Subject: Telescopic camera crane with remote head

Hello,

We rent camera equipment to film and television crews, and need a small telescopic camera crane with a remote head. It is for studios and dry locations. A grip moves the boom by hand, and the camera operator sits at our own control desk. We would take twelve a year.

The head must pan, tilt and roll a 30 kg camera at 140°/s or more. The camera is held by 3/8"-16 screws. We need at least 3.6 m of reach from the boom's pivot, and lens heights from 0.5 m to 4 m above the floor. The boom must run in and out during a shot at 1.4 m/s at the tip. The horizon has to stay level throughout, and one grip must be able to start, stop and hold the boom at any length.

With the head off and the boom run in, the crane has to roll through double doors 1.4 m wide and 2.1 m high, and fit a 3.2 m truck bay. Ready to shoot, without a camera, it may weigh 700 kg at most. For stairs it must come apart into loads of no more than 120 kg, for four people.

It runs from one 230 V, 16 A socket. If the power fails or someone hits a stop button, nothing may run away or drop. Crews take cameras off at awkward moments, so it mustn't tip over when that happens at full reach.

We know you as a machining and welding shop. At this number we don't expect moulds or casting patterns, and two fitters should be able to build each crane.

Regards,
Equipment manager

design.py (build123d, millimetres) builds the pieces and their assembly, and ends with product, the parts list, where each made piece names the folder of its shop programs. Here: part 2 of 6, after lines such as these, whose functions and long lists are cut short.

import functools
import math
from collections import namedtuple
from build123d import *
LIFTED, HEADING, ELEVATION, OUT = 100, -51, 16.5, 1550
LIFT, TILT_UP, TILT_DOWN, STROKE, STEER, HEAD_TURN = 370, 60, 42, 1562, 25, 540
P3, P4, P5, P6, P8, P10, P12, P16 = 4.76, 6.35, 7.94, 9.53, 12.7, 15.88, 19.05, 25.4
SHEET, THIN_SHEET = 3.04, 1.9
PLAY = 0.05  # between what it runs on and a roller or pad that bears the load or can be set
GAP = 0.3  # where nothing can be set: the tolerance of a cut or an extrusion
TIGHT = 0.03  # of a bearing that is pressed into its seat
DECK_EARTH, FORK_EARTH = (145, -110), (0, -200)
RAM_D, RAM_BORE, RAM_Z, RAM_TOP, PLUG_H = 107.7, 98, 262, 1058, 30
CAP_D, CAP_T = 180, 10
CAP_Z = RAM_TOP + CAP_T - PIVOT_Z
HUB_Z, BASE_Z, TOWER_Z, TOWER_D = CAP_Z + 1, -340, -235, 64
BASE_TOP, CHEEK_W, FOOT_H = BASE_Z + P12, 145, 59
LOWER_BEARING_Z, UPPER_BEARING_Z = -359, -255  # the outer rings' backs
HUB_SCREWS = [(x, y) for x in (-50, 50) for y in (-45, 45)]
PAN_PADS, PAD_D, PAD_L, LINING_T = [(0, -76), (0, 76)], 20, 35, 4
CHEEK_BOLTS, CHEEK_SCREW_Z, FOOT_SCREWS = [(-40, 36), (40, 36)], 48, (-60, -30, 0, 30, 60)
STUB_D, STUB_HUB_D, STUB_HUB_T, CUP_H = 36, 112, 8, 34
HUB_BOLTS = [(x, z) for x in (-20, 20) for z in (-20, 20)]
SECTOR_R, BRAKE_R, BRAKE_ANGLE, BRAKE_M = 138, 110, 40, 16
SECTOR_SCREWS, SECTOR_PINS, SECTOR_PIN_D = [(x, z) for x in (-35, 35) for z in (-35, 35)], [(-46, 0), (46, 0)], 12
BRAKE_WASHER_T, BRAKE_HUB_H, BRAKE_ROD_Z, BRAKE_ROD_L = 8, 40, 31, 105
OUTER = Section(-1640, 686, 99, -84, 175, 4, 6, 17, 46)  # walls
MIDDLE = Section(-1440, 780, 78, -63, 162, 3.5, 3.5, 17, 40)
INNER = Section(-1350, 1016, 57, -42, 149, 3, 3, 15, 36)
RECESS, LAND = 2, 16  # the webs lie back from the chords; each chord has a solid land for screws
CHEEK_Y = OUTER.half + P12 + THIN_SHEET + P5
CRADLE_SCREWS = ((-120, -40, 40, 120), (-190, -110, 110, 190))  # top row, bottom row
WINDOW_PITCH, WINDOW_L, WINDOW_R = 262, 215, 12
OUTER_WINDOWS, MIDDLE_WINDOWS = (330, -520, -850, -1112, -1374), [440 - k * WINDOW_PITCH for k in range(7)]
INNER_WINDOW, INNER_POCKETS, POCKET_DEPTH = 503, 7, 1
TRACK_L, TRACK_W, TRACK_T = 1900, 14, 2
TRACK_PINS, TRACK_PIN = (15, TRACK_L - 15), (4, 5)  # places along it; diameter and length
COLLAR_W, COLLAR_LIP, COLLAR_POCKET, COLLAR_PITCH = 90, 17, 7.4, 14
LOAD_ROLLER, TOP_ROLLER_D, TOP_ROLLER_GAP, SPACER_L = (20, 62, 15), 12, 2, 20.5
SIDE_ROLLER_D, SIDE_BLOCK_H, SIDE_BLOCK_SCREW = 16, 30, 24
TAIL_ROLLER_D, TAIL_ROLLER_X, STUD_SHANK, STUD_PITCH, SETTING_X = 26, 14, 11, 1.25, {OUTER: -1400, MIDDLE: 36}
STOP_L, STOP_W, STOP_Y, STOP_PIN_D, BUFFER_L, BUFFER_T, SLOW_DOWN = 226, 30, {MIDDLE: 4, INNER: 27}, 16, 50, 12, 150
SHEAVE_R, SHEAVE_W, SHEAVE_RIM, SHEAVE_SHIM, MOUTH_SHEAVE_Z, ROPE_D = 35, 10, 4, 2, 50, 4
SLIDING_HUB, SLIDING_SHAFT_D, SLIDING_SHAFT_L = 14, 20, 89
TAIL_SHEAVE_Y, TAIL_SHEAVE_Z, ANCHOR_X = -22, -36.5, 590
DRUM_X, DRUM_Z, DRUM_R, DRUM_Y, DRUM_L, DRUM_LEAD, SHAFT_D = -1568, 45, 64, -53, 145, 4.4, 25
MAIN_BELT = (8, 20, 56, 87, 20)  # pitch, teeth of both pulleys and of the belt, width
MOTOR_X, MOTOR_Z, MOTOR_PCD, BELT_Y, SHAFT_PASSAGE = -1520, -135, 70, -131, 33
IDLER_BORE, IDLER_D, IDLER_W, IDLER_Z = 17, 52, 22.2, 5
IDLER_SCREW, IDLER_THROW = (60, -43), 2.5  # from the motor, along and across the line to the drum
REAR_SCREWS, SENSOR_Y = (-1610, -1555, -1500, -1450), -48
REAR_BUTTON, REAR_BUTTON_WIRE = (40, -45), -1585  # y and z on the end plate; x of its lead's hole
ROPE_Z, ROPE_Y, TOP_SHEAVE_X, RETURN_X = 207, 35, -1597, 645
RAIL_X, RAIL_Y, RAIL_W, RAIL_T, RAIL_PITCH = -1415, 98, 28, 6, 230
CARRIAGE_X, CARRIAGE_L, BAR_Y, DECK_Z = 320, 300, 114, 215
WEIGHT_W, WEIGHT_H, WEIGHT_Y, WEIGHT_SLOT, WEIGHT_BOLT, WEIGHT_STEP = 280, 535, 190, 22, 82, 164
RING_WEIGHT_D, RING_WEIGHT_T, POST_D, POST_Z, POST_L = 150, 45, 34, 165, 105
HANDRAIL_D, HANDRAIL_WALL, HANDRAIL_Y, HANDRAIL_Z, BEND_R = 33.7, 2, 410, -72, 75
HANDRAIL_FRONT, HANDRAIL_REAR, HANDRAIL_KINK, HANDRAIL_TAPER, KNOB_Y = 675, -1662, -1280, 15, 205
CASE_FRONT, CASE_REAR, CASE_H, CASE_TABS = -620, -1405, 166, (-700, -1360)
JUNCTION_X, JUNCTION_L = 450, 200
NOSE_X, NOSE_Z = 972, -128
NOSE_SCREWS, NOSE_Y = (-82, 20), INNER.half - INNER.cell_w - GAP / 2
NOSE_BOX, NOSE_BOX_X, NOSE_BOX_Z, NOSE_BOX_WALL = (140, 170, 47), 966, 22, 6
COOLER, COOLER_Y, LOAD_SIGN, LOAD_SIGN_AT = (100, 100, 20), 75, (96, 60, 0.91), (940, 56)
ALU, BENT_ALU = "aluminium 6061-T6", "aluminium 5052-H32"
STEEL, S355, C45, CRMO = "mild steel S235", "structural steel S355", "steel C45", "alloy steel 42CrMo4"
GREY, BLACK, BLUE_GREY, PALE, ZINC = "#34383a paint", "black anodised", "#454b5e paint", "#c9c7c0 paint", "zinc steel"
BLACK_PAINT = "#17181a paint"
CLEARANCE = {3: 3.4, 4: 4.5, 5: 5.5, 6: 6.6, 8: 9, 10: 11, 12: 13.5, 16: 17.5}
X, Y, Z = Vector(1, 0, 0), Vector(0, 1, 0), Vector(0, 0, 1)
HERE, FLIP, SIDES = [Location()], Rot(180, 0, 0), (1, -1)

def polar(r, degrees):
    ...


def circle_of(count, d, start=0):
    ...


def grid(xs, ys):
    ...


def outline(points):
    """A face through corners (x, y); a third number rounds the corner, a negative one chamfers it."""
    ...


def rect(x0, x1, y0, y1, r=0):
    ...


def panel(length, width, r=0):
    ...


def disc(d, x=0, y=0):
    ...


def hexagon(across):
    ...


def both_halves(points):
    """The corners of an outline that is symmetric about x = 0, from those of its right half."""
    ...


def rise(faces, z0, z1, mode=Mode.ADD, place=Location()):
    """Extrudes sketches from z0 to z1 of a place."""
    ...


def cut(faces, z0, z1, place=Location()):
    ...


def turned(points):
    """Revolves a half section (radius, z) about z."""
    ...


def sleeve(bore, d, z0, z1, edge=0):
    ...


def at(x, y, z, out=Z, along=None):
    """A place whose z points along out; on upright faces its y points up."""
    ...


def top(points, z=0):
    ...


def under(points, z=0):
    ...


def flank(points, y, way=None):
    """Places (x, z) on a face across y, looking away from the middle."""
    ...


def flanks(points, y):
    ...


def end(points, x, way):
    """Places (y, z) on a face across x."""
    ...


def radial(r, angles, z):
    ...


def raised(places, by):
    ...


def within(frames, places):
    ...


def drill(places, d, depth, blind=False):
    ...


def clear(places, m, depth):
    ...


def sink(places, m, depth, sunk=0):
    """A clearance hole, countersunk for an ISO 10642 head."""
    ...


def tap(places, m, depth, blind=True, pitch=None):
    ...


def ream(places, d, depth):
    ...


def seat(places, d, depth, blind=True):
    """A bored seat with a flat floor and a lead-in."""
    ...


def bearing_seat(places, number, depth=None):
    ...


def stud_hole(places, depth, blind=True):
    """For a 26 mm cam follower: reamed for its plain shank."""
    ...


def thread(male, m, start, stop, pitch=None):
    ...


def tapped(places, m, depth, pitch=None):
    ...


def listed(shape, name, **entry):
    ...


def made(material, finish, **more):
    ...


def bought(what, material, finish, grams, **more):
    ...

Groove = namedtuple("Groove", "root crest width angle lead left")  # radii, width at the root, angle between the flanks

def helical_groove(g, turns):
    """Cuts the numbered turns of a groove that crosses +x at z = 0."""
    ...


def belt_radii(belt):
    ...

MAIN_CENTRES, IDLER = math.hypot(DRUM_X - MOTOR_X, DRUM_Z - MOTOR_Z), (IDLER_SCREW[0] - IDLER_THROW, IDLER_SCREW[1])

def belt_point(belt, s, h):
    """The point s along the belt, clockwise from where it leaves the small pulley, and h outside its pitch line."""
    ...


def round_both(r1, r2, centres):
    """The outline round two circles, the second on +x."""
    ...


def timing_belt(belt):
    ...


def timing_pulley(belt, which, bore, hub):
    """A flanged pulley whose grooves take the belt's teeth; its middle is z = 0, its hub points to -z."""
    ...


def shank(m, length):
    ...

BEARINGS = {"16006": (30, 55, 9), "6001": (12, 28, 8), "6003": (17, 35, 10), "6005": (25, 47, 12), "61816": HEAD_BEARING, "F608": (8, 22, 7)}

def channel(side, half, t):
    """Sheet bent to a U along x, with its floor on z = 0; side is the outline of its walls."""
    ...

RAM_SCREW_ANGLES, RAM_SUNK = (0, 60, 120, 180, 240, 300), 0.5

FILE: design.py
# ======== Pan bearing and fork


@made(S355, "chrome")
def make_column_cap():
    r = RAM_BORE / 2 - 0.05
    with BuildPart() as part:
        turned([(18, -PLUG_H, -0.5), (r, -PLUG_H, -1), (r, 0), (CAP_D / 2, 0, -1), (CAP_D / 2, CAP_T, -0.5), (18, CAP_T, -0.5)])
        tap(radial(r, RAM_SCREW_ANGLES, -PLUG_H / 2), 6, 13)
    return part.part


POST_SEAT, POST_NUT = LOWER_BEARING_Z - 19 - CAP_Z, UPPER_BEARING_Z + 15 - CAP_Z


@made(CRMO, "steel", threads=[thread(True, 20, POST_NUT + 2, POST_NUT + 22, 1.5)])
def make_pan_post():
    """Carries both pan bearings; a bolt draws it down into the cap"""
    with BuildPart() as part:
        turned([(0, -38), (18.025, -38, -1), (18.025, 0), (25, 0, -0.5), (25, POST_SEAT), (20, POST_SEAT), (20, POST_SEAT + 20, -1), (16, POST_SEAT + 20), (16, POST_NUT - 18, -1), (12.5, POST_NUT - 18), (12.5, POST_NUT - 1, -0.6), (8.9, POST_NUT - 1), (8.9, POST_NUT + 2), (10, POST_NUT + 2), (10, POST_NUT + 22, -1), (0, POST_NUT + 22)])
        tap(under([(0, 0)], -38), 12, 28)
    return part.part


@bought("ISO4035 M20x1.5", "steel", ZINC, 33)
def make_pan_nut():
    with BuildPart() as part:
        rise(hexagon(30), 0, 10)
        cut(disc(20), 0, 10)
    return part.part


@made(ALU, BLACK)
def make_pan_hub():
    body, tower, lower, upper = (z - HUB_Z for z in (BASE_Z, TOWER_Z, LOWER_BEARING_Z, UPPER_BEARING_Z))
    with BuildPart() as part:
        turned([(34, 0, -0.7), (CAP_D / 2, 0, -1), (CAP_D / 2, body, -1), (TOWER_D / 2, body), (TOWER_D / 2, tower, -1), (23.5, tower, -0.7), (23.5, upper), (20.5, upper), (20.5, lower + 2), (29.5, lower + 2), (29.5, lower), (34, lower)])
        tap(top(HUB_SCREWS, body), 10, 24)
        ream(top(PAN_PADS, body), PAD_D, body)
    return part.part


@made("brass C360", "brass")
def make_pan_pad():
    with BuildPart() as part:
        sleeve(0, PAD_D - 0.1, 0, PAD_L, 0.5)
    return part.part


@bought("brake lining puck 19.5 x 4, moulded, friction 0.4", "phenolic friction material", "#5a4632 plastic", 2.5)
def make_pan_lining():
    """Two of them, at 3.4 kN from a hand on each lever, hold 200 N m"""
    with BuildPart() as part:
        sleeve(0, PAD_D - 0.5, 0, LINING_T)
    return part.part


@bought("adjustable clamping lever M8 x 25, lever 63 mm, zinc", "zinc die casting, steel stud", "#d8401c paint", 85, threads=[thread(True, 8, 0, -25)])
def make_pan_lever():
    with BuildPart() as part:
        turned([*shank(8, 25), (4, 0), (6.7, 0), (6.7, 7), (9, 7), (8, 29, 2), (0, 29)])
        rise(outline([(4, 17), (63, 33, 2), (63, 41, 3), (4, 27)]), -5, 5, place=at(0, 0, 0, -Y))
    return part.part


FOOT_Y = CHEEK_Y - P16 / 2


@made(ALU, BLACK)
def make_fork_base():
    with BuildPart() as part:
        rise(panel(CHEEK_W + 5, 2 * (CHEEK_Y + P12) + 4, 5), 0, P12)
        cut(disc(TOWER_D + 0.4), 0, P12)
        clear(top(HUB_SCREWS, P12), 10, P12)
        clear(top(grid(FOOT_SCREWS, (-FOOT_Y, FOOT_Y)), P12), 8, P12)
        tap(top(PAN_PADS, P12), 8, P12, False)
    return part.part


@made(ALU, BLACK)
def make_foot_block():
    with BuildPart() as part:
        rise(outline(both_halves([(CHEEK_W / 2, 0), (CHEEK_W / 2, FOOT_H, -8)])), 0, P16)
        tap(top(CHEEK_BOLTS, P16), 12, P16, False)
        tap([Pos(0, CHEEK_SCREW_Z, P16)], 8, P16, False)
        tap(flank(grid(FOOT_SCREWS, [P16 / 2]), 0, -1), 8, 24)
    return part.part


def cheek(carries_sector):
    r = CHEEK_W / 2
    with BuildPart() as part:
        rise(outline(both_halves([(r, BASE_TOP), (r, r, r)])), 0, P12)
        seat([Pos(0, 0, P12)], STUB_D, P12, False)
        tap(top(HUB_BOLTS, P12), 8, P12, False)
        clear(top([(x, BASE_TOP + z) for x, z in CHEEK_BOLTS], P12), 12, P12)
        sink([Pos(0, BASE_TOP + CHEEK_SCREW_Z, P12)], 8, P12)
        if carries_sector:
            tap(under(SECTOR_SCREWS), 8, P12, False)  # under the stub's flange
            ream(under(SECTOR_PINS), SECTOR_PIN_D, P12)
        else:
            tap(top([FORK_EARTH], P12), 4, 10)
    return part.part


@made(ALU, GREY)
def make_left_cheek():
    return cheek(False)


@made(ALU, GREY)
def make_right_cheek():
    return cheek(True)


BRAKE_STUDS = [polar(BRAKE_R, 90 + s * BRAKE_ANGLE) for s in SIDES]


@made("stainless steel 304", "blackened steel")
def make_brake_sector():
    """The ends of its slot stop the boom; two pins and four screws hand the blow on to the cheek."""
    first, last = 90 - BRAKE_ANGLE - TILT_DOWN, 90 + BRAKE_ANGLE + TILT_UP
    past = math.degrees(0.2 / BRAKE_R)
    with BuildPart() as part:
        rise(disc(2 * SECTOR_R), 0, P5)
        cut(rect(-SECTOR_R, SECTOR_R, -SECTOR_R - 1, -65), 0, P5)
        with BuildSketch():
            SlotArc(Edge.make_circle(BRAKE_R, start_angle=first + past, end_angle=last - past), BRAKE_M + 0.4)
            Circle(STUB_D / 2 + 0.5)
        extrude(amount=P5, mode=Mode.SUBTRACT)
        sink(under(SECTOR_SCREWS), 8, P5)
        ream(under(SECTOR_PINS), SECTOR_PIN_D, P5)
    return part.part


STUB_REACH = CHEEK_Y + P12 - OUTER.half - P12


def stub_shank(bore):
    r = STUB_D / 2 - 0.015
    return [(bore / 2, -STUB_REACH - 11.5), (12.5, -STUB_REACH - 11.5, -0.7), (12.5, -STUB_REACH), (15.5, -STUB_REACH), (15.5, -P12 - P5), (r, -P12 - P5, -1), (r, 0), (STUB_HUB_D / 2, 0)]


@made(C45, "blackened steel")
def make_pivot_stub():
    with BuildPart() as part:
        turned([*stub_shank(0), (STUB_HUB_D / 2, STUB_HUB_T, -2), (0, STUB_HUB_T)])
        sink(top(HUB_BOLTS, STUB_HUB_T), 8, STUB_HUB_T)
    return part.part


CUP_SCREWS, TACHO_Z, TACHO_W = circle_of(4, 98, 45), 11, 11.5


@made(C45, "blackened steel")
def make_sensor_cup():
    with BuildPart() as part:
        turned([*stub_shank(16), (STUB_HUB_D / 2, CUP_H, -0.5), (40, CUP_H, -0.7), (40, TACHO_Z), (38.5, TACHO_Z), (38.5, STUB_HUB_T), (8, STUB_HUB_T)])
        sink(top(HUB_BOLTS, STUB_HUB_T), 8, STUB_HUB_T)
        tap(top(CUP_SCREWS, CUP_H), 3, 7)
        drill([at(0, -STUB_HUB_D / 2, 28, -Y)], 6.5, 18)  # centre cable
    return part.part


@made(BENT_ALU, BLACK)
def make_sensor_lid():
    with BuildPart() as part:
        rise(disc(STUB_HUB_D - 2), 0, SHEET)
        sink(top(CUP_SCREWS, SHEET), 3, SHEET)
    return part.part


TACHO = "frameless DC tachometer 80 x 11.5, 2 V s/rad"
CRADLE_FLOOR = P12 - BEARINGS["6005"][2] - 1
TACHO_L = CHEEK_Y + P12 + TACHO_Z - OUTER.half - CRADLE_FLOOR


@bought(TACHO, "electrical steel and magnets", "steel", 230)
def make_tachometer_stator():
    with BuildPart() as part:
        sleeve(51, 80, 0, TACHO_W, 0.4)
    return part.part


@bought(TACHO, "electrical steel and copper", "copper", 150)
def make_tachometer_rotor():
    with BuildPart() as part:
        turned([(6, 0), (25, 0), (25, TACHO_W), (2.75, TACHO_W), (2.75, 8), (6, 8)])
    return part.part


@made("free-cutting steel 11SMnPb30", ZINC)
def make_tachometer_shaft():
    with BuildPart() as part:
        turned([(2.75, 0), (7.5, 0, -0.5), (7.5, TACHO_L), (5.98, TACHO_L), (5.98, TACHO_L + 7.5, -0.5), (2.75, TACHO_L + 7.5)])
    return part.part


@made("phosphor bronze", "bronze")
def make_friction_disc():
    with BuildPart() as part:
        sleeve(BRAKE_M + 0.4, 46, 0, THIN_SHEET)
    return part.part


@made("stainless steel 303", "stainless steel")
def make_brake_washer():
    with BuildPart() as part:
        turned([(BRAKE_M / 2 + 0.25, 0), (23, 0, -0.5), (23, BRAKE_WASHER_T, -3), (BRAKE_M / 2 + 0.25, BRAKE_WASHER_T)])
    return part.part


BRAKE_STUD_L = BRAKE_WASHER_T + P5 + THIN_SHEET + 17


@made(CRMO, "blackened steel", threads=[thread(True, BRAKE_M, -BRAKE_STUD_L, -BRAKE_WASHER_T - P5 - 0.5)])
def make_brake_screw():
    """Its shank is plain where the sector meets it."""
    with BuildPart() as part:
        turned([(0, -BRAKE_STUD_L), (BRAKE_M / 2, -BRAKE_STUD_L, -1.4), (BRAKE_M / 2, 0), (16, 0, -0.5), (16, BRAKE_HUB_H, -3), (0, BRAKE_HUB_H)])
        ream([at(16, 0, BRAKE_ROD_Z, X)], 10, 32)
    return part.part


@made(CRMO, "blackened steel", threads=[thread(True, 6, BRAKE_ROD_L + 2, BRAKE_ROD_L + 11)])
def make_brake_rod():
    with BuildPart() as part:
        turned([(0, -13), (5.02, -13, -0.7), (5.02, 16), (5.5, 16), (5.5, BRAKE_ROD_L, -0.5), (2.3, BRAKE_ROD_L), (2.3, BRAKE_ROD_L + 2), (3, BRAKE_ROD_L + 2), (3, BRAKE_ROD_L + 11, -0.7), (0, BRAKE_ROD_L + 11)])
    return part.part


@bought("ball knob DIN 319, 22 mm, M6", "bakelite", "black plastic", 9, threads=[thread(False, 6, 0, 13)])
def make_ball_knob():
    with BuildPart() as part:
        with Locations((0, 0, 9.5)):
            Sphere(11)
        cut(disc(22), -3, 0)
        cut(disc(6), 0, 13)
    return part.part


# ======== Boom sections


def lands(s):
    """Heights of the upper and lower screw lands."""
    return s.top - s.cell_h + LAND / 2, s.bottom + s.cell_h - LAND / 2


def land_ends(s):
    return grid((s.cell_w / 2 - s.half, s.half - s.cell_w / 2), lands(s))


def between_chords(s):
    return s.half - s.cell_w


def web_outside(s):
    return s.half - RECESS


def web_inside(s):
    return s.half - RECESS - s.wall


def track_y(s):
    """Of the tracks inside this section and of those under the next."""
    return between_chords(s) - 4 - TRACK_W / 2


def collar_x(s):
    return s.front + COLLAR_LIP - COLLAR_W / 2


def collar_screws(s):
    return grid([collar_x(s) + COLLAR_PITCH * k - 35 for k in range(5)], lands(s))


def mouth_sheave(s):
    return collar_x(s) - 7, MOUTH_SHEAVE_Z


def roller_axle(s, inner):
    return collar_x(s), inner.bottom - TRACK_T - PLAY - LOAD_ROLLER[1] / 2


def top_rollers(s, inner):
    """Neither bears in use: one stands off by more than an extrusion strays and keeps the section from jumping, its twin guards the load rollers' nip."""
    return grid([s.front + COLLAR_LIP / 2], (inner.top + TOP_ROLLER_GAP + TOP_ROLLER_D / 2, inner.bottom - 21))


def side_rollers(s, inner, side):
    """Stud places of a collar's two side rollers, which run on the inner section's lands; their y points to the collar."""
    heights, y = (inner.top - inner.cell_h + 3.5, inner.bottom + inner.cell_h - 3.5), side * (inner.half + GAP / 2 + SIDE_ROLLER_D / 2)
    return [at(s.front + COLLAR_LIP / 2, y, z, Z * up, X * side * up) for z, up in zip(heights, SIDES)]


def side_block_screws(s, inner):
    return [(p.position.X, p.position.Z) for p in raised(side_rollers(s, inner, 1), -SIDE_BLOCK_SCREW)]


def outside_tracks(s, outer):
    return top(grid([collar_x(outer) + COLLAR_W / 2 - TRACK_L], (-track_y(outer), track_y(outer))), s.bottom - TRACK_T)


def inside_tracks(s, inner, z):
    return top(grid([inner.rear - 60], (-track_y(s), track_y(s))), z)


def pin_points(tracks):
    return [(p.position.X + x, p.position.Y) for p in tracks for x in TRACK_PINS]


STOP_BAR_SCREWS = (-33, 33)


def stop_x(inner):
    """Where the stop's rear buffer begins: the tail plate meets it at full reach."""
    return inner.rear + STROKE


def stop_screws(inner):
    return grid([stop_x(inner) + STOP_L / 2 + x for x in STOP_BAR_SCREWS], [STOP_Y[inner]])


def stop_pin(s):
    return stop_x(s) + STOP_L + STOP_PIN_D / 2, STOP_Y[s]


def profile(s):
    """Outline and voids of a section's extrusion, as (y, z)."""
    low, high, web, room = s.bottom + s.cell_h, s.top - s.cell_h, web_outside(s), between_chords(s)
    outside = both_halves([(s.half - 1, s.bottom), (s.half, s.bottom + 1), (s.half, low), (web, low), (web, high), (s.half, high), (s.half, s.top - 1), (s.half - 1, s.top)])
    inside = both_halves([(room, s.bottom + s.wall), (room, low), (web_inside(s), low), (web_inside(s), high), (room, high), (room, s.top - s.roof)])
    cells = [[(h * (room + s.wall), z0), (h * (s.half - s.wall), z0), (h * (s.half - s.wall), z1), (h * (room + s.wall), z1)] for h in SIDES for z0, z1 in ((s.bottom + s.wall, low - LAND), (high + LAND, s.top - s.roof))]
    return outside, [inside, *cells]


def extrusion(s):
    outside, voids = profile(s)
    rise(outline(outside), s.rear, s.front, place=at(0, 0, 0, X))
    cut([outline(v) for v in voids], s.rear, s.front, at(0, 0, 0, X))
    tap(end(land_ends(s), s.rear, -1), 8, 18)


def triangles(x, z0, z1):
    """A pair of windows with a diagonal web between them."""
    r, front = WINDOW_R, x + WINDOW_L
    return [outline([(x, z0, r), (x + 150, z0, r), (x, z1 + 18, r)]), outline([(front, z1, r), (front - 150, z1, r), (front, z0 - 18, r)])]


def windows(s, faces, depth):
    for y in (-s.half, web_outside(s) - depth):
        cut(faces, -y - RECESS - depth, -y, at(0, 0, 0, -Y))


def mouth(s, sheave_side):
    cut(rect(collar_x(s) - 37, s.front + 20, 1 - between_chords(s), between_chords(s) - 1, 8), s.bottom, s.bottom + s.wall)  # lets the load rollers through
    tap(flanks(collar_screws(s), s.half), 5, s.cell_w, False)
    clear(flank([mouth_sheave(s)], sheave_side * web_outside(s)), 10, s.wall)


def runway(s, inner):
    """Holes for the tracks' pins, for the stop, and for the two keys that set and lock each lower tail roller"""
    pins, x = pin_points(inside_tracks(s, inner, 0)), SETTING_X[s]
    drill(under(pins, s.bottom), TRACK_PIN[0], s.wall)
    drill(top(pins, s.top), TRACK_PIN[0], s.roof)
    clear(under(stop_screws(inner), s.bottom), 8, s.wall)
    drill(flanks([(x, tail_rollers(inner, s)[1][0].position.Z)], s.half), 8, s.cell_w)
    drill(under([(x, place.position.Y) for place, _, _ in roller_locks(inner, s)[:2]], s.bottom), 5, s.wall)


Shield = namedtuple("Shield", "section length height t edge screws z middles")
SHIELDS = {  # the screws keep off the side rollers' run inside the web
    "short": Shield(OUTER, 256, 156, 2, 9, 2, 45, [x + WINDOW_L / 2 for x in OUTER_WINDOWS[:2]]),
    "long": Shield(OUTER, 780, 156, 2, 9, 4, 45, [OUTER_WINDOWS[3] + WINDOW_L / 2]),
    "middle": Shield(MIDDLE, 1900, 142, 1, 9, 6, 50, [MIDDLE_WINDOWS[3] + WINDOW_L / 2 - 12]),
    "inner": Shield(INNER, 5 * WINDOW_PITCH + 16, 116, 1, 8, 6, 53.5, [INNER_WINDOW - 3 * WINDOW_PITCH - (2 * WINDOW_PITCH - WINDOW_L) / 2]),
}


def shield_holes(kind):
    s = SHIELDS[kind]
    return grid([(s.length - 2 * s.edge) * (k / (s.screws - 1) - 0.5) for k in range(s.screws)], (s.edge - s.height / 2, s.height / 2 - s.edge))


def shield_places(kind):
    s = SHIELDS[kind]
    return flanks(grid(s.middles, [s.z]), web_outside(s.section))


def shield_screws(kind):
    return within(shield_places(kind), top(shield_holes(kind)))


LAND_HIGH, LAND_LOW = lands(OUTER)
CRADLE_HOLES = grid(CRADLE_SCREWS[0], [LAND_HIGH]) + grid(CRADLE_SCREWS[1], [LAND_LOW])
REAR_HOLES = grid(REAR_SCREWS, lands(OUTER))
RAIL_HOLES = [30 + RAIL_PITCH * k for k in range(9)]
RAIL_SCREW_Y, RAIL_STOPS = OUTER.half - OUTER.cell_w / 2, grid((10, TRACK_L - 10), [6])
BOOM_HANDLE, BOOM_HANDLES = 200, grid((450, -1200), [LAND_LOW])
HANDLE_SCREWS = [(x + s * BOOM_HANDLE / 2, z) for x, z in BOOM_HANDLES for s in SIDES]
CASE_HANGERS = [(x + s * 14, LAND_LOW) for x in (*CASE_TABS, JUNCTION_X) for s in SIDES]
CLIP_HOLES = grid((-440, -270, 280, 520), [LAND_HIGH])
# The tail plate passes a sensor well before each buffer; from there the drive, which needs 75 mm to stop, only creeps.
END_SENSORS = grid((MIDDLE.rear - P16 / 2 + SLOW_DOWN, stop_x(MIDDLE) - P16 / 2 - SLOW_DOWN), [SENSOR_Y])
ANCHOR_SCREWS, BOOM_EARTH = [(0, -10.5), (0, 10.5)], (-1300, 40)


@made(ALU, GREY)
def make_outer_section():
    s = OUTER
    with BuildPart() as part:
        extrusion(s)
        windows(s, [face for x in OUTER_WINDOWS for face in triangles(x, 0, 104)] + [disc(40, DRUM_X, DRUM_Z)], s.wall)
        mouth(s, 1)
        runway(s, MIDDLE)
        cut(rect(s.rear - 20, TOP_SHEAVE_X + 45, -50, 50, 8), s.top - s.roof, s.top)
        tap(flanks(CRADLE_HOLES, s.half), 8, s.cell_w, False)
        tap(flanks(REAR_HOLES + HANDLE_SCREWS + CASE_HANGERS, s.half), 6, s.cell_w, False)
        tap(flank(CLIP_HOLES, s.half), 5, s.cell_w, False)
        tap(shield_screws("short") + shield_screws("long"), 4, s.wall, False)
        tap(top(grid([RAIL_X + x for x in RAIL_HOLES], (-RAIL_SCREW_Y, RAIL_SCREW_Y)), s.top), 5, s.roof, False)
        clear(under([(ANCHOR_X + x, TAIL_SHEAVE_Y + y) for x, y in ANCHOR_SCREWS], s.bottom), 5, s.wall)
        drill(under([(REAR_BUTTON_WIRE, REAR_BUTTON[0])], s.bottom), 9, s.wall)
        tap(under(END_SENSORS, s.bottom), 12, s.wall, False, 1)
        tap(under([BOOM_EARTH], s.bottom), 4, s.wall, False)
    return part.part


@made(ALU, GREY)
def make_middle_section():
    s = MIDDLE
    with BuildPart() as part:
        extrusion(s)
        windows(s, [face for x in MIDDLE_WINDOWS for face in triangles(x, 17, 100)], s.wall)
        mouth(s, -1)
        tap(shield_screws("middle"), 4, s.wall, False)
        runway(s, INNER)
        drill(under(pin_points(outside_tracks(s, OUTER)), s.bottom), TRACK_PIN[0], s.wall)
        clear(under([stop_pin(s)], s.bottom), 6, s.wall)
    return part.part


NOSE_HOLES = grid([NOSE_X + x for x in NOSE_SCREWS], lands(INNER))
NOSE_BOX_SCREWS, NOSE_BOX_WIRE = grid((-45, 45), [30]), (-20, 30)
NOSE_BOX_AT = Pos(NOSE_BOX_X, web_outside(INNER), NOSE_BOX_Z)
LOAD_SIGN_PLACE = flank([LOAD_SIGN_AT], -web_outside(INNER))[0]
LOAD_SIGN_SCREWS = grid((5 - LOAD_SIGN[0] / 2, LOAD_SIGN[0] / 2 - 5), (5 - LOAD_SIGN[1] / 2, LOAD_SIGN[1] / 2 - 5))


@made(ALU, GREY)
def make_inner_section():
    s = INNER
    with BuildPart() as part:
        extrusion(s)
        windows(s, triangles(INNER_WINDOW, 20, 98), s.wall)
        pockets = [face for k in range(1, INNER_POCKETS) for face in triangles(INNER_WINDOW - k * WINDOW_PITCH, 20, 98)]
        windows(s, pockets + triangles(INNER_WINDOW + WINDOW_PITCH, 20, 98)[:1], POCKET_DEPTH)
        cut(rect(NOSE_X - 148, s.front + 20, -between_chords(s), between_chords(s), 8), s.bottom, s.bottom + s.wall)  # the levelling wheel swings through
        sink(flanks(NOSE_HOLES, s.half), 6, s.cell_w)
        tap(shield_screws("inner"), 4, s.wall, False)
        tap(within([LOAD_SIGN_PLACE], top(LOAD_SIGN_SCREWS)), 3, s.wall, False)
        drill(under(pin_points(outside_tracks(s, MIDDLE)), s.bottom), TRACK_PIN[0], s.wall)
        clear(under([stop_pin(s)], s.bottom), 6, s.wall)
        drill(within([NOSE_BOX_AT], flank(NOSE_BOX_SCREWS, 0, 1)), 6.4, s.wall)
        drill(within([NOSE_BOX_AT], flank([NOSE_BOX_WIRE], 0, 1)), 9, s.wall)
    return part.part


@made("spring steel", "steel")
def make_track():
    """Bonded dry to a seat that is masked from the paint; a pin at each end, past the rollers' run, locates it and takes the pull of heat."""
    with BuildPart() as part:
        rise(rect(0, TRACK_L, -TRACK_W / 2, TRACK_W / 2), 0, TRACK_T)
        drill(top(grid(TRACK_PINS, [0]), TRACK_T), TRACK_PIN[0], TRACK_T)
    return part.part


@made(C45, "steel")
def make_carriage_rail():
    with BuildPart() as part:
        rise(rect(0, TRACK_L, -RAIL_W / 2, RAIL_W / 2), 0, RAIL_T)
        sink(top(grid(RAIL_HOLES, [RAIL_SCREW_Y - RAIL_Y]), RAIL_T), 5, RAIL_T)
        tap(top(RAIL_STOPS, RAIL_T), 6, RAIL_T, False)  # screw heads here keep the empty carriage on while it is roped
    return part.part


def shield(kind):
    """Its holes are slots, in which it grows with the heat."""
    s = SHIELDS[kind]
    with BuildPart() as part:
        rise(panel(s.length, s.height, 4), 0, s.t)
        cut([Pos(p) * panel(7, CLEARANCE[4], CLEARANCE[4] / 2) for p in shield_holes(kind)], 0, s.t)
    return part.part


@made("PC", "clear")
def make_short_shield():
    return shield("short")


@made("PC", "clear")
def make_long_shield():
    return shield("long")


@made("PC", "#3c3f3c plastic")
def make_middle_shield():
    return shield("middle")


@made("PC", "#3c3f3c plastic")
def make_inner_shield():
    return shield("inner")


@made(BENT_ALU, BLACK)
def make_load_sign():
    with BuildPart() as part:
        rise(panel(*LOAD_SIGN[:2], 3), 0, LOAD_SIGN[2])
        clear(top(LOAD_SIGN_SCREWS, LOAD_SIGN[2]), 3, LOAD_SIGN[2])
    return part.part


# ======== Collars and rollers

BRIDGE_Z, RETURN_SCREWS = ROPE_Z + 6, (RETURN_X - 18, RETURN_X + 18)
COLLAR_CLIP = (collar_x(MIDDLE) - 25, -58)


def plate_holes(points, origin, hand, z):
    """Places on a side plate for boom points (x, z); hand is 1 on the right and -1 on the left."""
    return top([(hand * (x - origin[0]), h - origin[1]) for x, h in points], z)


def collar_plate(s, inner, hand, low, high):
    origin, (upper, lower) = (collar_x(s), 0), lands(s)
    holes = lambda points, z=P10: plate_holes(points, origin, hand, z)
    rise(rect(-COLLAR_W / 2, COLLAR_W / 2, low, high, 4), 0, P10)
    cut(Pos(-7 * hand, 0) * rect(-27, 27, lower + 12, upper - 12, 9), P10 - COLLAR_POCKET, P10)
    sink(holes(collar_screws(s)), 5, P10)
    sink(holes(side_block_screws(s, inner)), 4, P10)
    ream(holes([roller_axle(s, inner)]), 14, P10)
    ream(holes(top_rollers(s, inner)), 6, P10)
    return holes


def outer_collar(hand):
    with BuildPart() as part:
        holes = collar_plate(OUTER, MIDDLE, hand, -145, 287)
        cut(rect(-29, 29, 238, 271, 8), 0, P10)  # takes the parking strap
        sink(holes(grid(RETURN_SCREWS, [BRIDGE_Z + P8 / 2])), 6, P10)
        tap(holes([(HANDRAIL_FRONT, HANDRAIL_Z)]), 10, P10, False)
        tap(holes([(collar_x(OUTER), POST_Z)]), 16, P10, False)
        if hand < 0:
            clear(holes([mouth_sheave(OUTER)], P10 - COLLAR_POCKET), 10, P10 - COLLAR_POCKET)
    return part.part


def middle_collar(hand):
    with BuildPart() as part:
        holes = collar_plate(MIDDLE, INNER, hand, -105, 166)
        if hand > 0:
            clear(holes([mouth_sheave(MIDDLE)], P10 - COLLAR_POCKET), 10, P10 - COLLAR_POCKET)
        else:
            tap(holes([COLLAR_CLIP]), 5, P10, False)
    return part.part


@made(ALU, BLACK)
def make_right_outer_collar():
    return outer_collar(1)


@made(ALU, BLACK)
def make_left_outer_collar():
    return outer_collar(-1)


@made(ALU, BLACK)
def make_right_middle_collar():
    return middle_collar(1)


@made(ALU, BLACK)
def make_left_middle_collar():
    return middle_collar(-1)


def mirrored_turning(half):
    turned(half + [(p[0], -p[1], *p[2:]) for p in half[::-1]])


def load_axle(s):
    shoulder = track_y(s) - LOAD_ROLLER[2] / 2
    with BuildPart() as part:
        mirrored_turning([(0, s.half + P10), (6.985, s.half + P10, -0.7), (6.985, s.half - GAP), (9.99, s.half - GAP, -0.7), (9.99, shoulder), (13, shoulder, -0.5)])
    return part.part


@made(C45, "blackened steel")
def make_outer_roller_axle():
    return load_axle(OUTER)


@made(C45, "blackened steel")
def make_middle_roller_axle():
    return load_axle(MIDDLE)


@bought("track roller LR304-2RSR, 20 x 62 x 15", "bearing steel 100Cr6", "ground steel", 250)
def make_load_roller():
    with BuildPart() as part:
        sleeve(LOAD_ROLLER[0], LOAD_ROLLER[1], 0, LOAD_ROLLER[2], 0.5)
    return part.part


@made("brass C360", "brass")
def make_roller_spacer():
    with BuildPart() as part:
        sleeve(20.1, 23, 0, SPACER_L - GAP, 0.3)
    return part.part


def hold_down(s):
    with BuildPart() as part:
        mirrored_turning([(0, s.half + 12), (2.97, s.half + 12, -0.5), (2.97, s.half - GAP), (TOP_ROLLER_D / 2, s.half - GAP, -0.5)])
    return part.part


@made("stainless steel 303", "stainless steel")
def make_outer_top_roller():
    return hold_down(OUTER)


@made("stainless steel 303", "stainless steel")
def make_middle_top_roller():
    return hold_down(MIDDLE)


SIDE_BLOCK_BACK = OUTER.half - MIDDLE.half - GAP / 2 - SIDE_ROLLER_D / 2


@made(ALU, "aluminium")
def make_side_roller_block():
    """The section's end keeps it from turning; its back is milled to suit the width of the section that it guides."""
    with BuildPart() as part:
        rise(rect(-SIDE_ROLLER_D / 2, SIDE_ROLLER_D / 2, -5.5, SIDE_BLOCK_BACK), -SIDE_BLOCK_H, 0)
        tap(HERE, 6, 15)
        tap(flank([(0, -SIDE_BLOCK_SCREW)], SIDE_BLOCK_BACK), 4, SIDE_BLOCK_BACK + 5.5, False)
    return part.part


def tail_rollers(s, outer):
    """Stud places of the upper, the lower and the side rollers on a section's tail plate."""
    x, leg = s.rear - TAIL_ROLLER_X, track_y(outer) - TRACK_W / 2 - 1
    reach, y = TRACK_T + PLAY + TAIL_ROLLER_D / 2, web_inside(outer) - PLAY - 8
    return flanks([(x, outer.top - outer.roof - reach)], leg), flanks([(x, outer.bottom + outer.wall + reach)], leg), under(grid([x + 3], (-y, y)), s.bottom + s.cell_h + 18)


def roller_locks(s, outer):
    """Place, stud's diameter and depth of the screws that lock the lower rollers from below, and the side rollers from behind."""
    _, lower, side = tail_rollers(s, outer)
    foot = outer.bottom + outer.wall + 4
    below = [(at(p.position.X, p.position.Y, foot, -Z), 10, p.position.Z - foot) for p in raised(lower, -6)]
    return below + [(at(s.rear - P16, p.position.Y, p.position.Z, -X), 6, p.position.X - s.rear + P16) for p in raised(side, -6)]


def tail_plate(s, outer):
    """Lies across the section's rear end, and is drilled to the measured size of the section round it; x is the boom's y, y its z"""
    (upper, lower), leg, ear, w = lands(s), track_y(outer) - TRACK_W / 2 - 1, s.bottom + s.cell_h + 18, s.half - 1.5
    low, high, wide, boss = outer.bottom + outer.wall + 4, outer.top - outer.roof - 3, web_inside(outer) - 2, s.half + 2.5
    foot = [(leg, low, 2), (leg, lower - 10, 4), (w, lower - 10, 2), (w, ear, 4), (wide, ear)]
    rise(outline(both_halves([*foot, (wide, ear + 40, 2), (w, ear + 40, 4), (w, upper - 12, 4), (boss, upper - 6, 2), (boss, upper + 8, 2), (leg, upper + 8, 4), (leg, high, 2)])), 0, P16)
    cut(rect(-leg + 22, leg - 22, 35, 115, 10), 0, P16)
    clear(top(land_ends(s), P16), 8, P16)
    back = at(s.rear - P16, 0, 0, X).inverse()
    above, below, side = tail_rollers(s, outer)
    stud_hole(within([back], above + below), 24)
    tap(within([back], side), 6, 16)
    for place, _, depth in roller_locks(s, outer):
        tap([back * place], 5, depth, False)


MIDDLE_ANCHORS, INNER_ANCHORS = [(84.5, 24), (64, -12)], [(-63.5, 41), (TAIL_SHEAVE_Y, TAIL_SHEAVE_Z + SHEAVE_R)]
FIXED_ANCHOR = (-web_inside(MIDDLE) + 6, MOUTH_SHEAVE_Z + SHEAVE_R)
TAIL_BLOCK_SCREWS = grid([TAIL_SHEAVE_Y - 6 - P12 / 2], (TAIL_SHEAVE_Z + 22, TAIL_SHEAVE_Z + 38))


@made(ALU, BLACK)
def make_middle_tail_plate():
    with BuildPart() as part:
        tail_plate(MIDDLE, OUTER)
        cut(rect(TAIL_SHEAVE_Y - 7, TAIL_SHEAVE_Y + 8, -90, 10, 4), 0, P16)
        clear(top(MIDDLE_ANCHORS, P16), 8, P16)
        tap(under(TAIL_BLOCK_SCREWS), 6, 17)
        drill(top([FIXED_ANCHOR], P16), 10, P16)
    return part.part


@made(ALU, BLACK)
def make_inner_tail_plate():
    with BuildPart() as part:
        tail_plate(INNER, MIDDLE)
        cut(Pos(STOP_Y[MIDDLE], MIDDLE.bottom) * panel(18, 31, 4), 0, P16)  # passes the stop pin's nut on the way in
        clear(top(INNER_ANCHORS, P16), 8, P16)
    return part.part


@made(ALU, BLACK)
def make_tail_sheave_block():
    with BuildPart() as part:
        rise(rect(-13, 13, -14, 48), -P12, 0)
        tap(HERE, 10, P12, False)
        clear(end([(z - TAIL_SHEAVE_Z, -P12 / 2) for _, z in TAIL_BLOCK_SCREWS], 13, 1), 6, 26)
    return part.part


STOP_BAR_L, DOVETAIL = STOP_L - 2 * BUFFER_L, [(0, 5), (-11, 8, 2), (-11, -8, 2), (0, -5)]


@made(STEEL, ZINC)
def make_stop_bar():
    """Holds a buffer at each end"""
    half = [(0, STOP_W / 2, 1), *DOVETAIL, (0, -STOP_W / 2, 1)]
    with BuildPart() as part:
        rise(outline(both_halves([(STOP_BAR_L / 2 + p[0], *p[1:]) for p in half])), 0, P8)
        tap(under(grid(STOP_BAR_SCREWS, [0])), 8, P8, False)
    return part.part


@made("rubber NBR", "black rubber")
def make_stop_buffer():
    """90 Shore A; it gives 20 mm under 4 kN, and those of both sections together take 70 J, or 0.5 m/s"""
    with BuildPart() as part:
        rise(outline([(BUFFER_L, STOP_W / 2, 3), (0, STOP_W / 2), *DOVETAIL, (0, -STOP_W / 2), (BUFFER_L, -STOP_W / 2, 3)]), 0, BUFFER_T)
    return part.part


@made("brass C360", "brass")
def make_stop_pin():
    with BuildPart() as part:
        turned([(3.3, 0), (STOP_PIN_D / 2, 0, -0.5), (STOP_PIN_D / 2, 13, -0.5), (5.5, 13), (5.5, 7), (3.3, 7)])
    return part.part


# ======== Ropes and telescope drive


def sheave_rim():
    """Corners over the rim from -z to +z; the groove opens at 50 degrees, and is half as deep again as the rope is thick."""
    r, root, w, floor = SHEAVE_R + SHEAVE_RIM, SHEAVE_R - ROPE_D / 2, SHEAVE_W / 2, 1.25
    mouth = floor + (r - root) * math.tan(math.radians(25))
    return [(r, -w, -0.4), (r, -mouth), (root, -floor), (root, floor), (r, mouth), (r, w, -0.4)]


SHEAVE_BORE, SHEAVE_SEAT, SHEAVE_BEARING_W = BEARINGS["16006"]
HUB_FLANGE_D, HUB_L = 36, SHEAVE_BEARING_W + 1.5


@made(C45, ZINC)
def make_sheave():
    """A rope's 1.7 kN, turned right round, loads its bearing to under half the static rating"""
    r, w = (SHEAVE_SEAT - TIGHT) / 2, SHEAVE_W / 2
    with BuildPart() as part:
        turned([(r - 2, -w), *sheave_rim(), (r, w, -0.5), (r, w - SHEAVE_BEARING_W), (r - 2, w - SHEAVE_BEARING_W)])
    return part.part


def sheave_hub():
    turned([(0, 0.1), (SHEAVE_BORE / 2, 0.1, -0.5), (SHEAVE_BORE / 2, SHEAVE_BEARING_W), (HUB_FLANGE_D / 2, SHEAVE_BEARING_W), (HUB_FLANGE_D / 2, HUB_L, -0.4), (0, HUB_L)])


@made(C45, "blackened steel")
def make_sheave_hub():
    with BuildPart() as part:
        sheave_hub()
        sink([Pos(0, 0, HUB_L)], 10, HUB_L - 0.1)
    return part.part

@made(C45, "blackened steel")
def make_sheave_nut():
    """The hub of a sheave in a mouth, where the screw comes from outside"""
    with BuildPart() as part:
        sheave_hub()
        tap([Pos(0, 0, HUB_L)], 10, HUB_L - 0.1, False)
    return part.part


NEEDLE_BEARING = (SLIDING_SHAFT_D, 26, 12)


SLIDING_BORE = NEEDLE_BEARING[1] - TIGHT


@made(C45, ZINC)
def make_sliding_sheave():
    """Walks along its greased shaft with the rope's turns on the drum, so that the rope always leaves the groove square"""
    r, w, hub = SLIDING_BORE / 2, SHEAVE_W / 2, SLIDING_HUB / 2
    with BuildPart() as part:
        turned([(r, -hub, -0.5), (r + 5, -hub, -0.5), (r + 5, -w), *sheave_rim(), (r + 5, w), (r + 5, hub, -0.5), (r, hub, -0.5)])
    return part.part


@bought("drawn cup needle bearing HK2012, 20 x 26 x 12, 13 kN static", "bearing steel 100Cr6", "ground steel", 14)
def make_needle_bearing():
    bore, d, width = NEEDLE_BEARING
    with BuildPart() as part:
        sleeve(bore + 0.04, d, -width / 2, width / 2, 0.4)
    return part.part


@made("hardened shaft steel", "ground steel")
def make_sliding_shaft():
    half = SLIDING_SHAFT_L / 2
    with BuildPart() as part:
        sleeve(0, SLIDING_SHAFT_D, -half, half)
        tap([Pos(0, 0, half), at(0, 0, -half, -Z)], 6, 13)
    return part.part


SWAGE, FERRULE_D = 40, 9.5


@bought("swage stud terminal M8x50 for 4 mm wire rope, 6 mm flats", "stainless steel 316", "stainless steel", 26, threads=[thread(True, 8, 11, -39)])
def make_rope_anchor():
    with BuildPart() as part:
        turned([*shank(8, 39), (4, 11), (3.5, 12), (3.5, SWAGE, -0.8), (0, SWAGE)])
        cut([rect(-4, 4, 3, 5), rect(-4, 4, -5, -3)], 13, 20)
    return part.part


@bought("swaged ball end 9.5 for 4 mm wire rope", "stainless steel 316", "stainless steel", 3)
def make_rope_ferrule():
    with BuildPart() as part:
        Sphere(FERRULE_D / 2)
        cut(disc(ROPE_D), -FERRULE_D, FERRULE_D)
    return part.part


@made(ALU, BLACK)
def make_anchor_block():
    with BuildPart() as part:
        rise(panel(24, 33), 0, P10)
        clear(end([(0, 8)], 12, 1), 8, 24)
        tap(under(ANCHOR_SCREWS), 5, P10, False)
    return part.part


@made(ALU, BLACK)
def make_return_plate():
    with BuildPart() as part:
        rise(panel(60, 2 * OUTER.half), 0, P8)
        tap(under([(0, 0)]), 10, P8, False)
        tap(flanks([(x - RETURN_X, P8 / 2) for x in RETURN_SCREWS], OUTER.half), 6, 17)
    return part.part


TOP_SHEAVE_Z, HOOD_W, HOOD_L, HOOD_TOP = ROPE_Z - SHEAVE_R, 52, 100, 215
HOOD_SCREWS, TOP_BLOCK_SCREWS = (-25, 25), grid([0], (TOP_SHEAVE_Z - 14, TOP_SHEAVE_Z + 14))


@made(ALU, BLACK)
def make_end_plate():
    s, crown = OUTER, HOOD_TOP - THIN_SHEET
    with BuildPart() as part:
        rise(outline(both_halves([(s.half, s.bottom, 3), (s.half, s.top, 3), (HOOD_W - 0.3, s.top), (HOOD_W - 0.3, crown, 3)])), 0, P6)
        clear(top(land_ends(s), P6), 8, P6)
        sink(top(TOP_BLOCK_SCREWS, P6), 8, P6)
        clear([Pos(-FIXED_ANCHOR[0], FIXED_ANCHOR[1], P6)], 8, P6)
        drill([Pos(-REAR_BUTTON[0], REAR_BUTTON[1], P6)], 22.3, P6)
        tap(flank(grid(HOOD_SCREWS, [P6 / 2]), crown), 5, 12)
    return part.part


@made(ALU, BLACK)
def make_top_sheave_block():
    """x is the boom's x, y its z"""
    back = OUTER.rear - TOP_SHEAVE_X
    with BuildPart() as part:
        rise(outline([(back, -24), (24, -24, 24), (24, 24, 24), (back, 24)]), -P12 / 2, P12 / 2)
        ream([Pos(0, 0, P12 / 2)], SLIDING_SHAFT_D - TIGHT, P12)
        tap(end([(z - TOP_SHEAVE_Z, 0) for _, z in TOP_BLOCK_SCREWS], back, -1), 8, 20)
    return part.part


@made(BENT_ALU, BLACK)
def make_sheave_hood():
    with BuildPart() as part:
        channel(rect(0, HOOD_L, 0, HOOD_TOP - OUTER.top - 0.5), HOOD_W, THIN_SHEET)
        clear(under(grid([P6 / 2], HOOD_SCREWS)), 5, THIN_SHEET)
    return part.part


BELT_WAY = Vector(DRUM_X - MOTOR_X, 0, DRUM_Z - MOTOR_Z).normalized()
REAR_FACE = OUTER.half + P10
BELT_AT = at(MOTOR_X, -REAR_FACE, MOTOR_Z, -Y, BELT_WAY)
DRUM_AT = at(DRUM_X, 0, DRUM_Z, -Y, BELT_WAY)
PULLEY_HALF = MAIN_BELT[4] / 2 + 1.5
COVER_LUGS, COVER_H = [belt_point(MAIN_BELT, s, 17) for s in (60, 365, 636)], 44
MOTOR_SCREWS = circle_of(4, MOTOR_PCD, 45)


def rear_plate(hand):
    """Of steel: the pair is also the fixed counterweight that brings the empty boom to balance."""
    corners = [(-1650, 155, 4), (-1430, 155, 4), (-1430, -150, 10), (-1470, -190, 10), (-1580, -190, 10), (-1682, -95, 10), (-1682, -52, 6), (-1650, -40, 6)]
    holes = lambda points: plate_holes(points, (DRUM_X, DRUM_Z), hand, P10)
    rise(outline([(hand * (x - DRUM_X), z - DRUM_Z, r) for x, z, r in corners]), 0, P10)
    bearing_seat(under([(0, 0)]), "6005")
    cut(disc(40), 0, 13)
    sink(holes(REAR_HOLES), 6, P10)
    tap(holes([(HANDRAIL_REAR, HANDRAIL_Z)]), 10, P10, False)


@made(STEEL, BLACK_PAINT)
def make_left_rear_plate():
    with BuildPart() as part:
        rear_plate(-1)
        drill([Pos(0, 0, P10)], 12, P10 - 13)
    return part.part


@made(STEEL, BLACK_PAINT)
def make_right_rear_plate():
    belt = at(DRUM_X, -OUTER.half, DRUM_Z, -Y).inverse() * BELT_AT
    with BuildPart() as part:
        rear_plate(1)
        cut(disc(SHAFT_PASSAGE), 0, P10)
        cut(disc(50.3), -P10, 0, belt)
        sink(within([belt], top(MOTOR_SCREWS)), 6, P10)
        tap(within([belt], top([IDLER_SCREW])), 6, P10, False)
        tap(within([belt], top(COVER_LUGS)), 5, P10, False)
    return part.part


DRUM_HUB, DRUM_ROOM, KEY_W, KEY_TO = 50, 52, 8, SHAFT_D / 2 + 3.3
HUB_FACES = (DRUM_Y + DRUM_HUB / 2, DRUM_Y - DRUM_HUB / 2)
DRUM_GROOVE = Groove(DRUM_R - ROPE_D / 2, DRUM_R - 0.5, 2.3, 60, DRUM_LEAD, True)
DRUM_KEY, PULLEY_KEY = (0, 40), (-BELT_Y, 22)  # place along the shaft, length
SHAFT_END = -BELT_Y + PULLEY_HALF - 0.5


def winding(turn, leaves, wound, dead=2):
    """The angles along the groove at which a rope begins and leaves the drum; its dead turns never pay out."""
    last = 360 * turn + leaves - math.degrees(math.atan2(BELT_WAY.Z, BELT_WAY.X))
    return last + (360 * dead + math.degrees(OUT / DRUM_R) if wound else -360 * dead), last


WINDINGS = {"pull out": winding(27, 90, True, 1), "pull in": winding(24, -90, False, 1), "carriage back": winding(16, 180, True), "carriage forward": winding(4, 62, False)}
TOP_SHEAVES = {f"{name} sheave": DRUM_Y + DRUM_LEAD * WINDINGS[name][1] / 360 for name in ("carriage back", "carriage forward")}  # y of each


def in_groove(degrees, r=DRUM_R):
    return Vector(*polar(r, degrees), -DRUM_LEAD * degrees / 360)


def rope_hole(first, last):
    """Where a rope leaves the groove and goes in through the wall, at 45 degrees."""
    return at(*in_groove(first), Vector(polar(1, first + math.copysign(45, last - first))))


def ferrule_place(first, last):
    miss, r = DRUM_R / math.sqrt(2), DRUM_ROOM - FERRULE_D / 2
    return rope_hole(first, last) * Pos(0, 0, math.sqrt(r**2 - miss**2) - miss)


@made(ALU, "aluminium")
def make_rope_drum():
    """One left-hand groove takes all four ropes: two wind on as two pay out"""
    r, bore, (near, far) = DRUM_GROOVE.crest, SHAFT_D / 2, HUB_FACES
    with BuildPart() as part:
        turned([(bore, near, -0.7), (DRUM_ROOM, near), (DRUM_ROOM, 0, -0.7), (r, 0, -1.5), (r, -DRUM_L, -1.5), (DRUM_ROOM, -DRUM_L, -0.7), (DRUM_ROOM, far), (bore, far, -0.7)])
        cut(rect(0, KEY_TO, -KEY_W / 2, KEY_W / 2), far, near)
        helical_groove(DRUM_GROOVE, range(-math.ceil(DRUM_L / DRUM_LEAD) - 1, 1))
        drill(raised([rope_hole(*angles) for angles in WINDINGS.values()], 3), 7, 34)
    return part.part


@made(CRMO, "steel")
def make_drum_shaft():
    """Of bar that is sold quenched and tempered. The pulley's keyway runs out at the end, so that a square-ended key bears all along the aluminium hub."""
    r, left = SHAFT_D / 2, -OUTER.half - 11.5
    with BuildPart() as part:
        turned([(0, left), (r, left, -1), (r, DRUM_HUB / 2), (15.5, DRUM_HUB / 2, -0.5), (15.5, OUTER.half, -0.5), (r, OUTER.half), (r, SHAFT_END, -0.7), (0, SHAFT_END)])
        for z, length in (DRUM_KEY, (PULLEY_KEY[0], PULLEY_KEY[1] + KEY_W)):
            cut(panel(KEY_W, length, KEY_W / 2), r - 4, r, at(0, 0, z, X))
        tap([Pos(0, 0, SHAFT_END)], 8, 20)
    return part.part


@functools.cache
def key(length, form="A"):
    with BuildPart() as part:
        rise(panel(KEY_W, length, KEY_W / 2 if form == "A" else 0), 0, 7)
    return listed(part.part, f"Key 8x7x{length}", bought=f"parallel key DIN 6885 {form} 8 x 7 x {length}", material="steel C45", finish="steel")


@made(ALU, "aluminium")
def make_drum_spacer():
    with BuildPart() as part:
        sleeve(SHAFT_D + 0.2, 31, 0, OUTER.half - DRUM_HUB / 2 - 2 * GAP, 0.3)
    return part.part


SERVO = "servo gear motor 48 V 750 W, 2.4 N m at 3000 rpm, 4.8 peak, planetary 10:1, multi-turn absolute encoder, thermistor and spring-applied brake 3.2 N m, 24 V 10 W"
SERVO_L, SERVO_SHAFT = 196, -BELT_Y - OUTER.half


@bought(SERVO, "aluminium, steel and copper", BLACK_PAINT, 5900, threads=tapped(top(MOTOR_SCREWS), 6, 14))
def make_telescope_motor():
    with BuildPart() as part:
        rise(disc(80), -70, 0)
        rise(outline([(x, y, -14) for x, y in circle_of(4, 80 * math.sqrt(2), 45)]), 25 - SERVO_L, -70)
        rise(disc(62), -SERVO_L, 25 - SERVO_L)
        rise(disc(50), 0, 3)
        cut(disc(22.1), -30, 3)
        tap(top(MOTOR_SCREWS), 6, 14)
    return part.part


@bought(SERVO, "steel", "steel", 200, threads=tapped([Pos(0, 0, SERVO_SHAFT + PULLEY_HALF - 0.5)], 6, 16))
def make_telescope_motor_shaft():
    low, high = SERVO_SHAFT - PULLEY_HALF, SERVO_SHAFT + PULLEY_HALF - 0.5
    with BuildPart() as part:
        turned([(0, -30), (11, -30), (11, low), (9.5, low), (9.5, high, -0.5), (0, high)])
        rise(rect(8, 12, -3, 3), low + 2, high - 2)
        tap([Pos(0, 0, high)], 6, 16)
    return part.part


def keyed_pulley(which, bore, width, to):
    with BuildPart() as part:
        add(timing_pulley(MAIN_BELT, which, bore, 0))
        cut(rect(0, to, -width / 2, width / 2), -PULLEY_HALF, PULLEY_HALF)
    return part.part


@bought("timing pulley HTD 8M, 20 teeth, 20 mm belt, bore 19, keyway", "steel", "blackened steel", 260)
def make_motor_pulley():
    return keyed_pulley(0, 19, 6, 12.3)


@bought("timing pulley HTD 8M, 56 teeth, 20 mm belt, bore 25, keyway", "aluminium 6061", "aluminium", 900)
def make_drum_pulley():
    return keyed_pulley(1, SHAFT_D, KEY_W, KEY_TO)


@bought("timing belt HTD 8M, 20 wide, endless, 696 long, 87 teeth", "rubber", "black rubber", 80, flexible=True)
def make_motor_belt():
    return timing_belt(MAIN_BELT)


@bought("track roller LR5303-2RS, 17 x 52 x 22.2", "bearing steel 100Cr6", "ground steel", 210)
def make_belt_idler():
    with BuildPart() as part:
        sleeve(IDLER_BORE, IDLER_D, 0, IDLER_W, 0.5)
    return part.part


@made("free-cutting steel 11SMnPb30", ZINC)
def make_belt_eccentric():
    """The belt wraps its roller by 40 degrees, so that half a turn takes up 3.4 mm"""
    r, length = IDLER_BORE / 2 + 0.005, IDLER_Z + IDLER_W - 0.2
    with BuildPart() as part:
        rise(hexagon(19), 0, IDLER_Z)
        turned([(0, IDLER_Z), (r, IDLER_Z), (r, length, -0.5), (0, length)])
        clear([Pos(IDLER_THROW, 0, length)], 6, length)
    return part.part


@made("PA12", "black plastic")
def make_belt_cover():
    (r1, r2), swept = belt_radii(MAIN_BELT), IDLER_D + 2 * IDLER_THROW
    with BuildPart() as part:
        rise([round_both(r1 + 9, r2 + 9, MAIN_CENTRES), disc(swept + 12, *IDLER_SCREW)], 0, COVER_H)
        chamfer(part.faces().sort_by(Axis.Z)[-1].edges(), 2)
        rise([disc(20, *p) for p in COVER_LUGS], 0, 6)
        cut([round_both(r1 + 6, r2 + 6, MAIN_CENTRES), disc(swept + 6, *IDLER_SCREW)], 0, COVER_H - 3)
        clear(top(COVER_LUGS, 6), 5, 6)
    return part.part


@bought("inductive proximity switch M12x1, 24 V, NC, 4 mm on all metals", "nickel-plated brass", "nickel", 30, threads=[thread(True, 12, -6, 20, 1)])
def make_end_sensor():
    with BuildPart() as part:
        turned([*shank(12, 6), (6, 20), (5, 20), (5, 26, -1), (0, 26)])
    return part.part


# ======== Cradle, carriage and weights


@made(ALU, GREY)
def make_cradle_plate():
    with BuildPart() as part:
        rise(outline(both_halves([(228, OUTER.bottom, 5), (158, 153, 5)])), 0, P12)
        bearing_seat([Pos(0, 0, P12)], "6005")
        cut(disc(40), CRADLE_FLOOR, P12)
        tap([Pos(0, 0, CRADLE_FLOOR)], 5, CRADLE_FLOOR, False)
        sink(top(CRADLE_HOLES, P12), 8, P12)
        tap(top(BRAKE_STUDS, P12), BRAKE_M, P12, False)
    return part.part


RAIL_TOP = OUTER.top + RAIL_T
BAR_ROLLERS, BAR_KEEPERS = grid((-115, 115), [RAIL_TOP + TAIL_ROLLER_D / 2 + PLAY]), grid((-115, 115), [OUTER.top - 8 - GAP])
GUIDE_Y, GUIDE_Z = RAIL_Y - RAIL_W / 2 - SIDE_ROLLER_D / 2 - GAP / 2, OUTER.top + 13
GUIDE_POSTS = grid((-105, 105), (-GUIDE_Y, GUIDE_Y))
DECK_SCREWS, BRIDGE_SCREWS, LUG_SCREWS = (-135, -40, 40, 135), grid((-30, 30), (-80, 80)), (-18, 18)
CARRIAGE_ANCHORS, BRIDGE_BOTTOM = [(-60, 20), (60, ROPE_Y)], DECK_Z + P8
WEIGHT_SIGN, SIGN_AT, SIGN_SCREWS = (25, 120, 60), Pos(-145, 0), grid([17], (-45, 45))  # foot, width, height
WEIGHT_TOP = BRIDGE_BOTTOM + P10 + WEIGHT_SLOT


@made(ALU, BLACK)
def make_carriage_bar():
    with BuildPart() as part:
        rise(outline(both_halves([(CARRIAGE_L / 2, 157, -14), (CARRIAGE_L / 2, DECK_Z)])), 0, P12)
        stud_hole(under(BAR_ROLLERS), P12, False)
        tap(under(BAR_KEEPERS), 6, P12, False)
        tap(flank(grid(DECK_SCREWS, [P12 / 2]), DECK_Z), 8, 15)
    return part.part


@made(ALU, BLACK)
def make_guide_post():
    """Holds a roller against a rail's inner edge"""
    with BuildPart() as part:
        sleeve(0, 20, 0, DECK_Z - GUIDE_Z, 0.5)
        tap(under([(0, 0)]), 6, DECK_Z - GUIDE_Z, False)
    return part.part
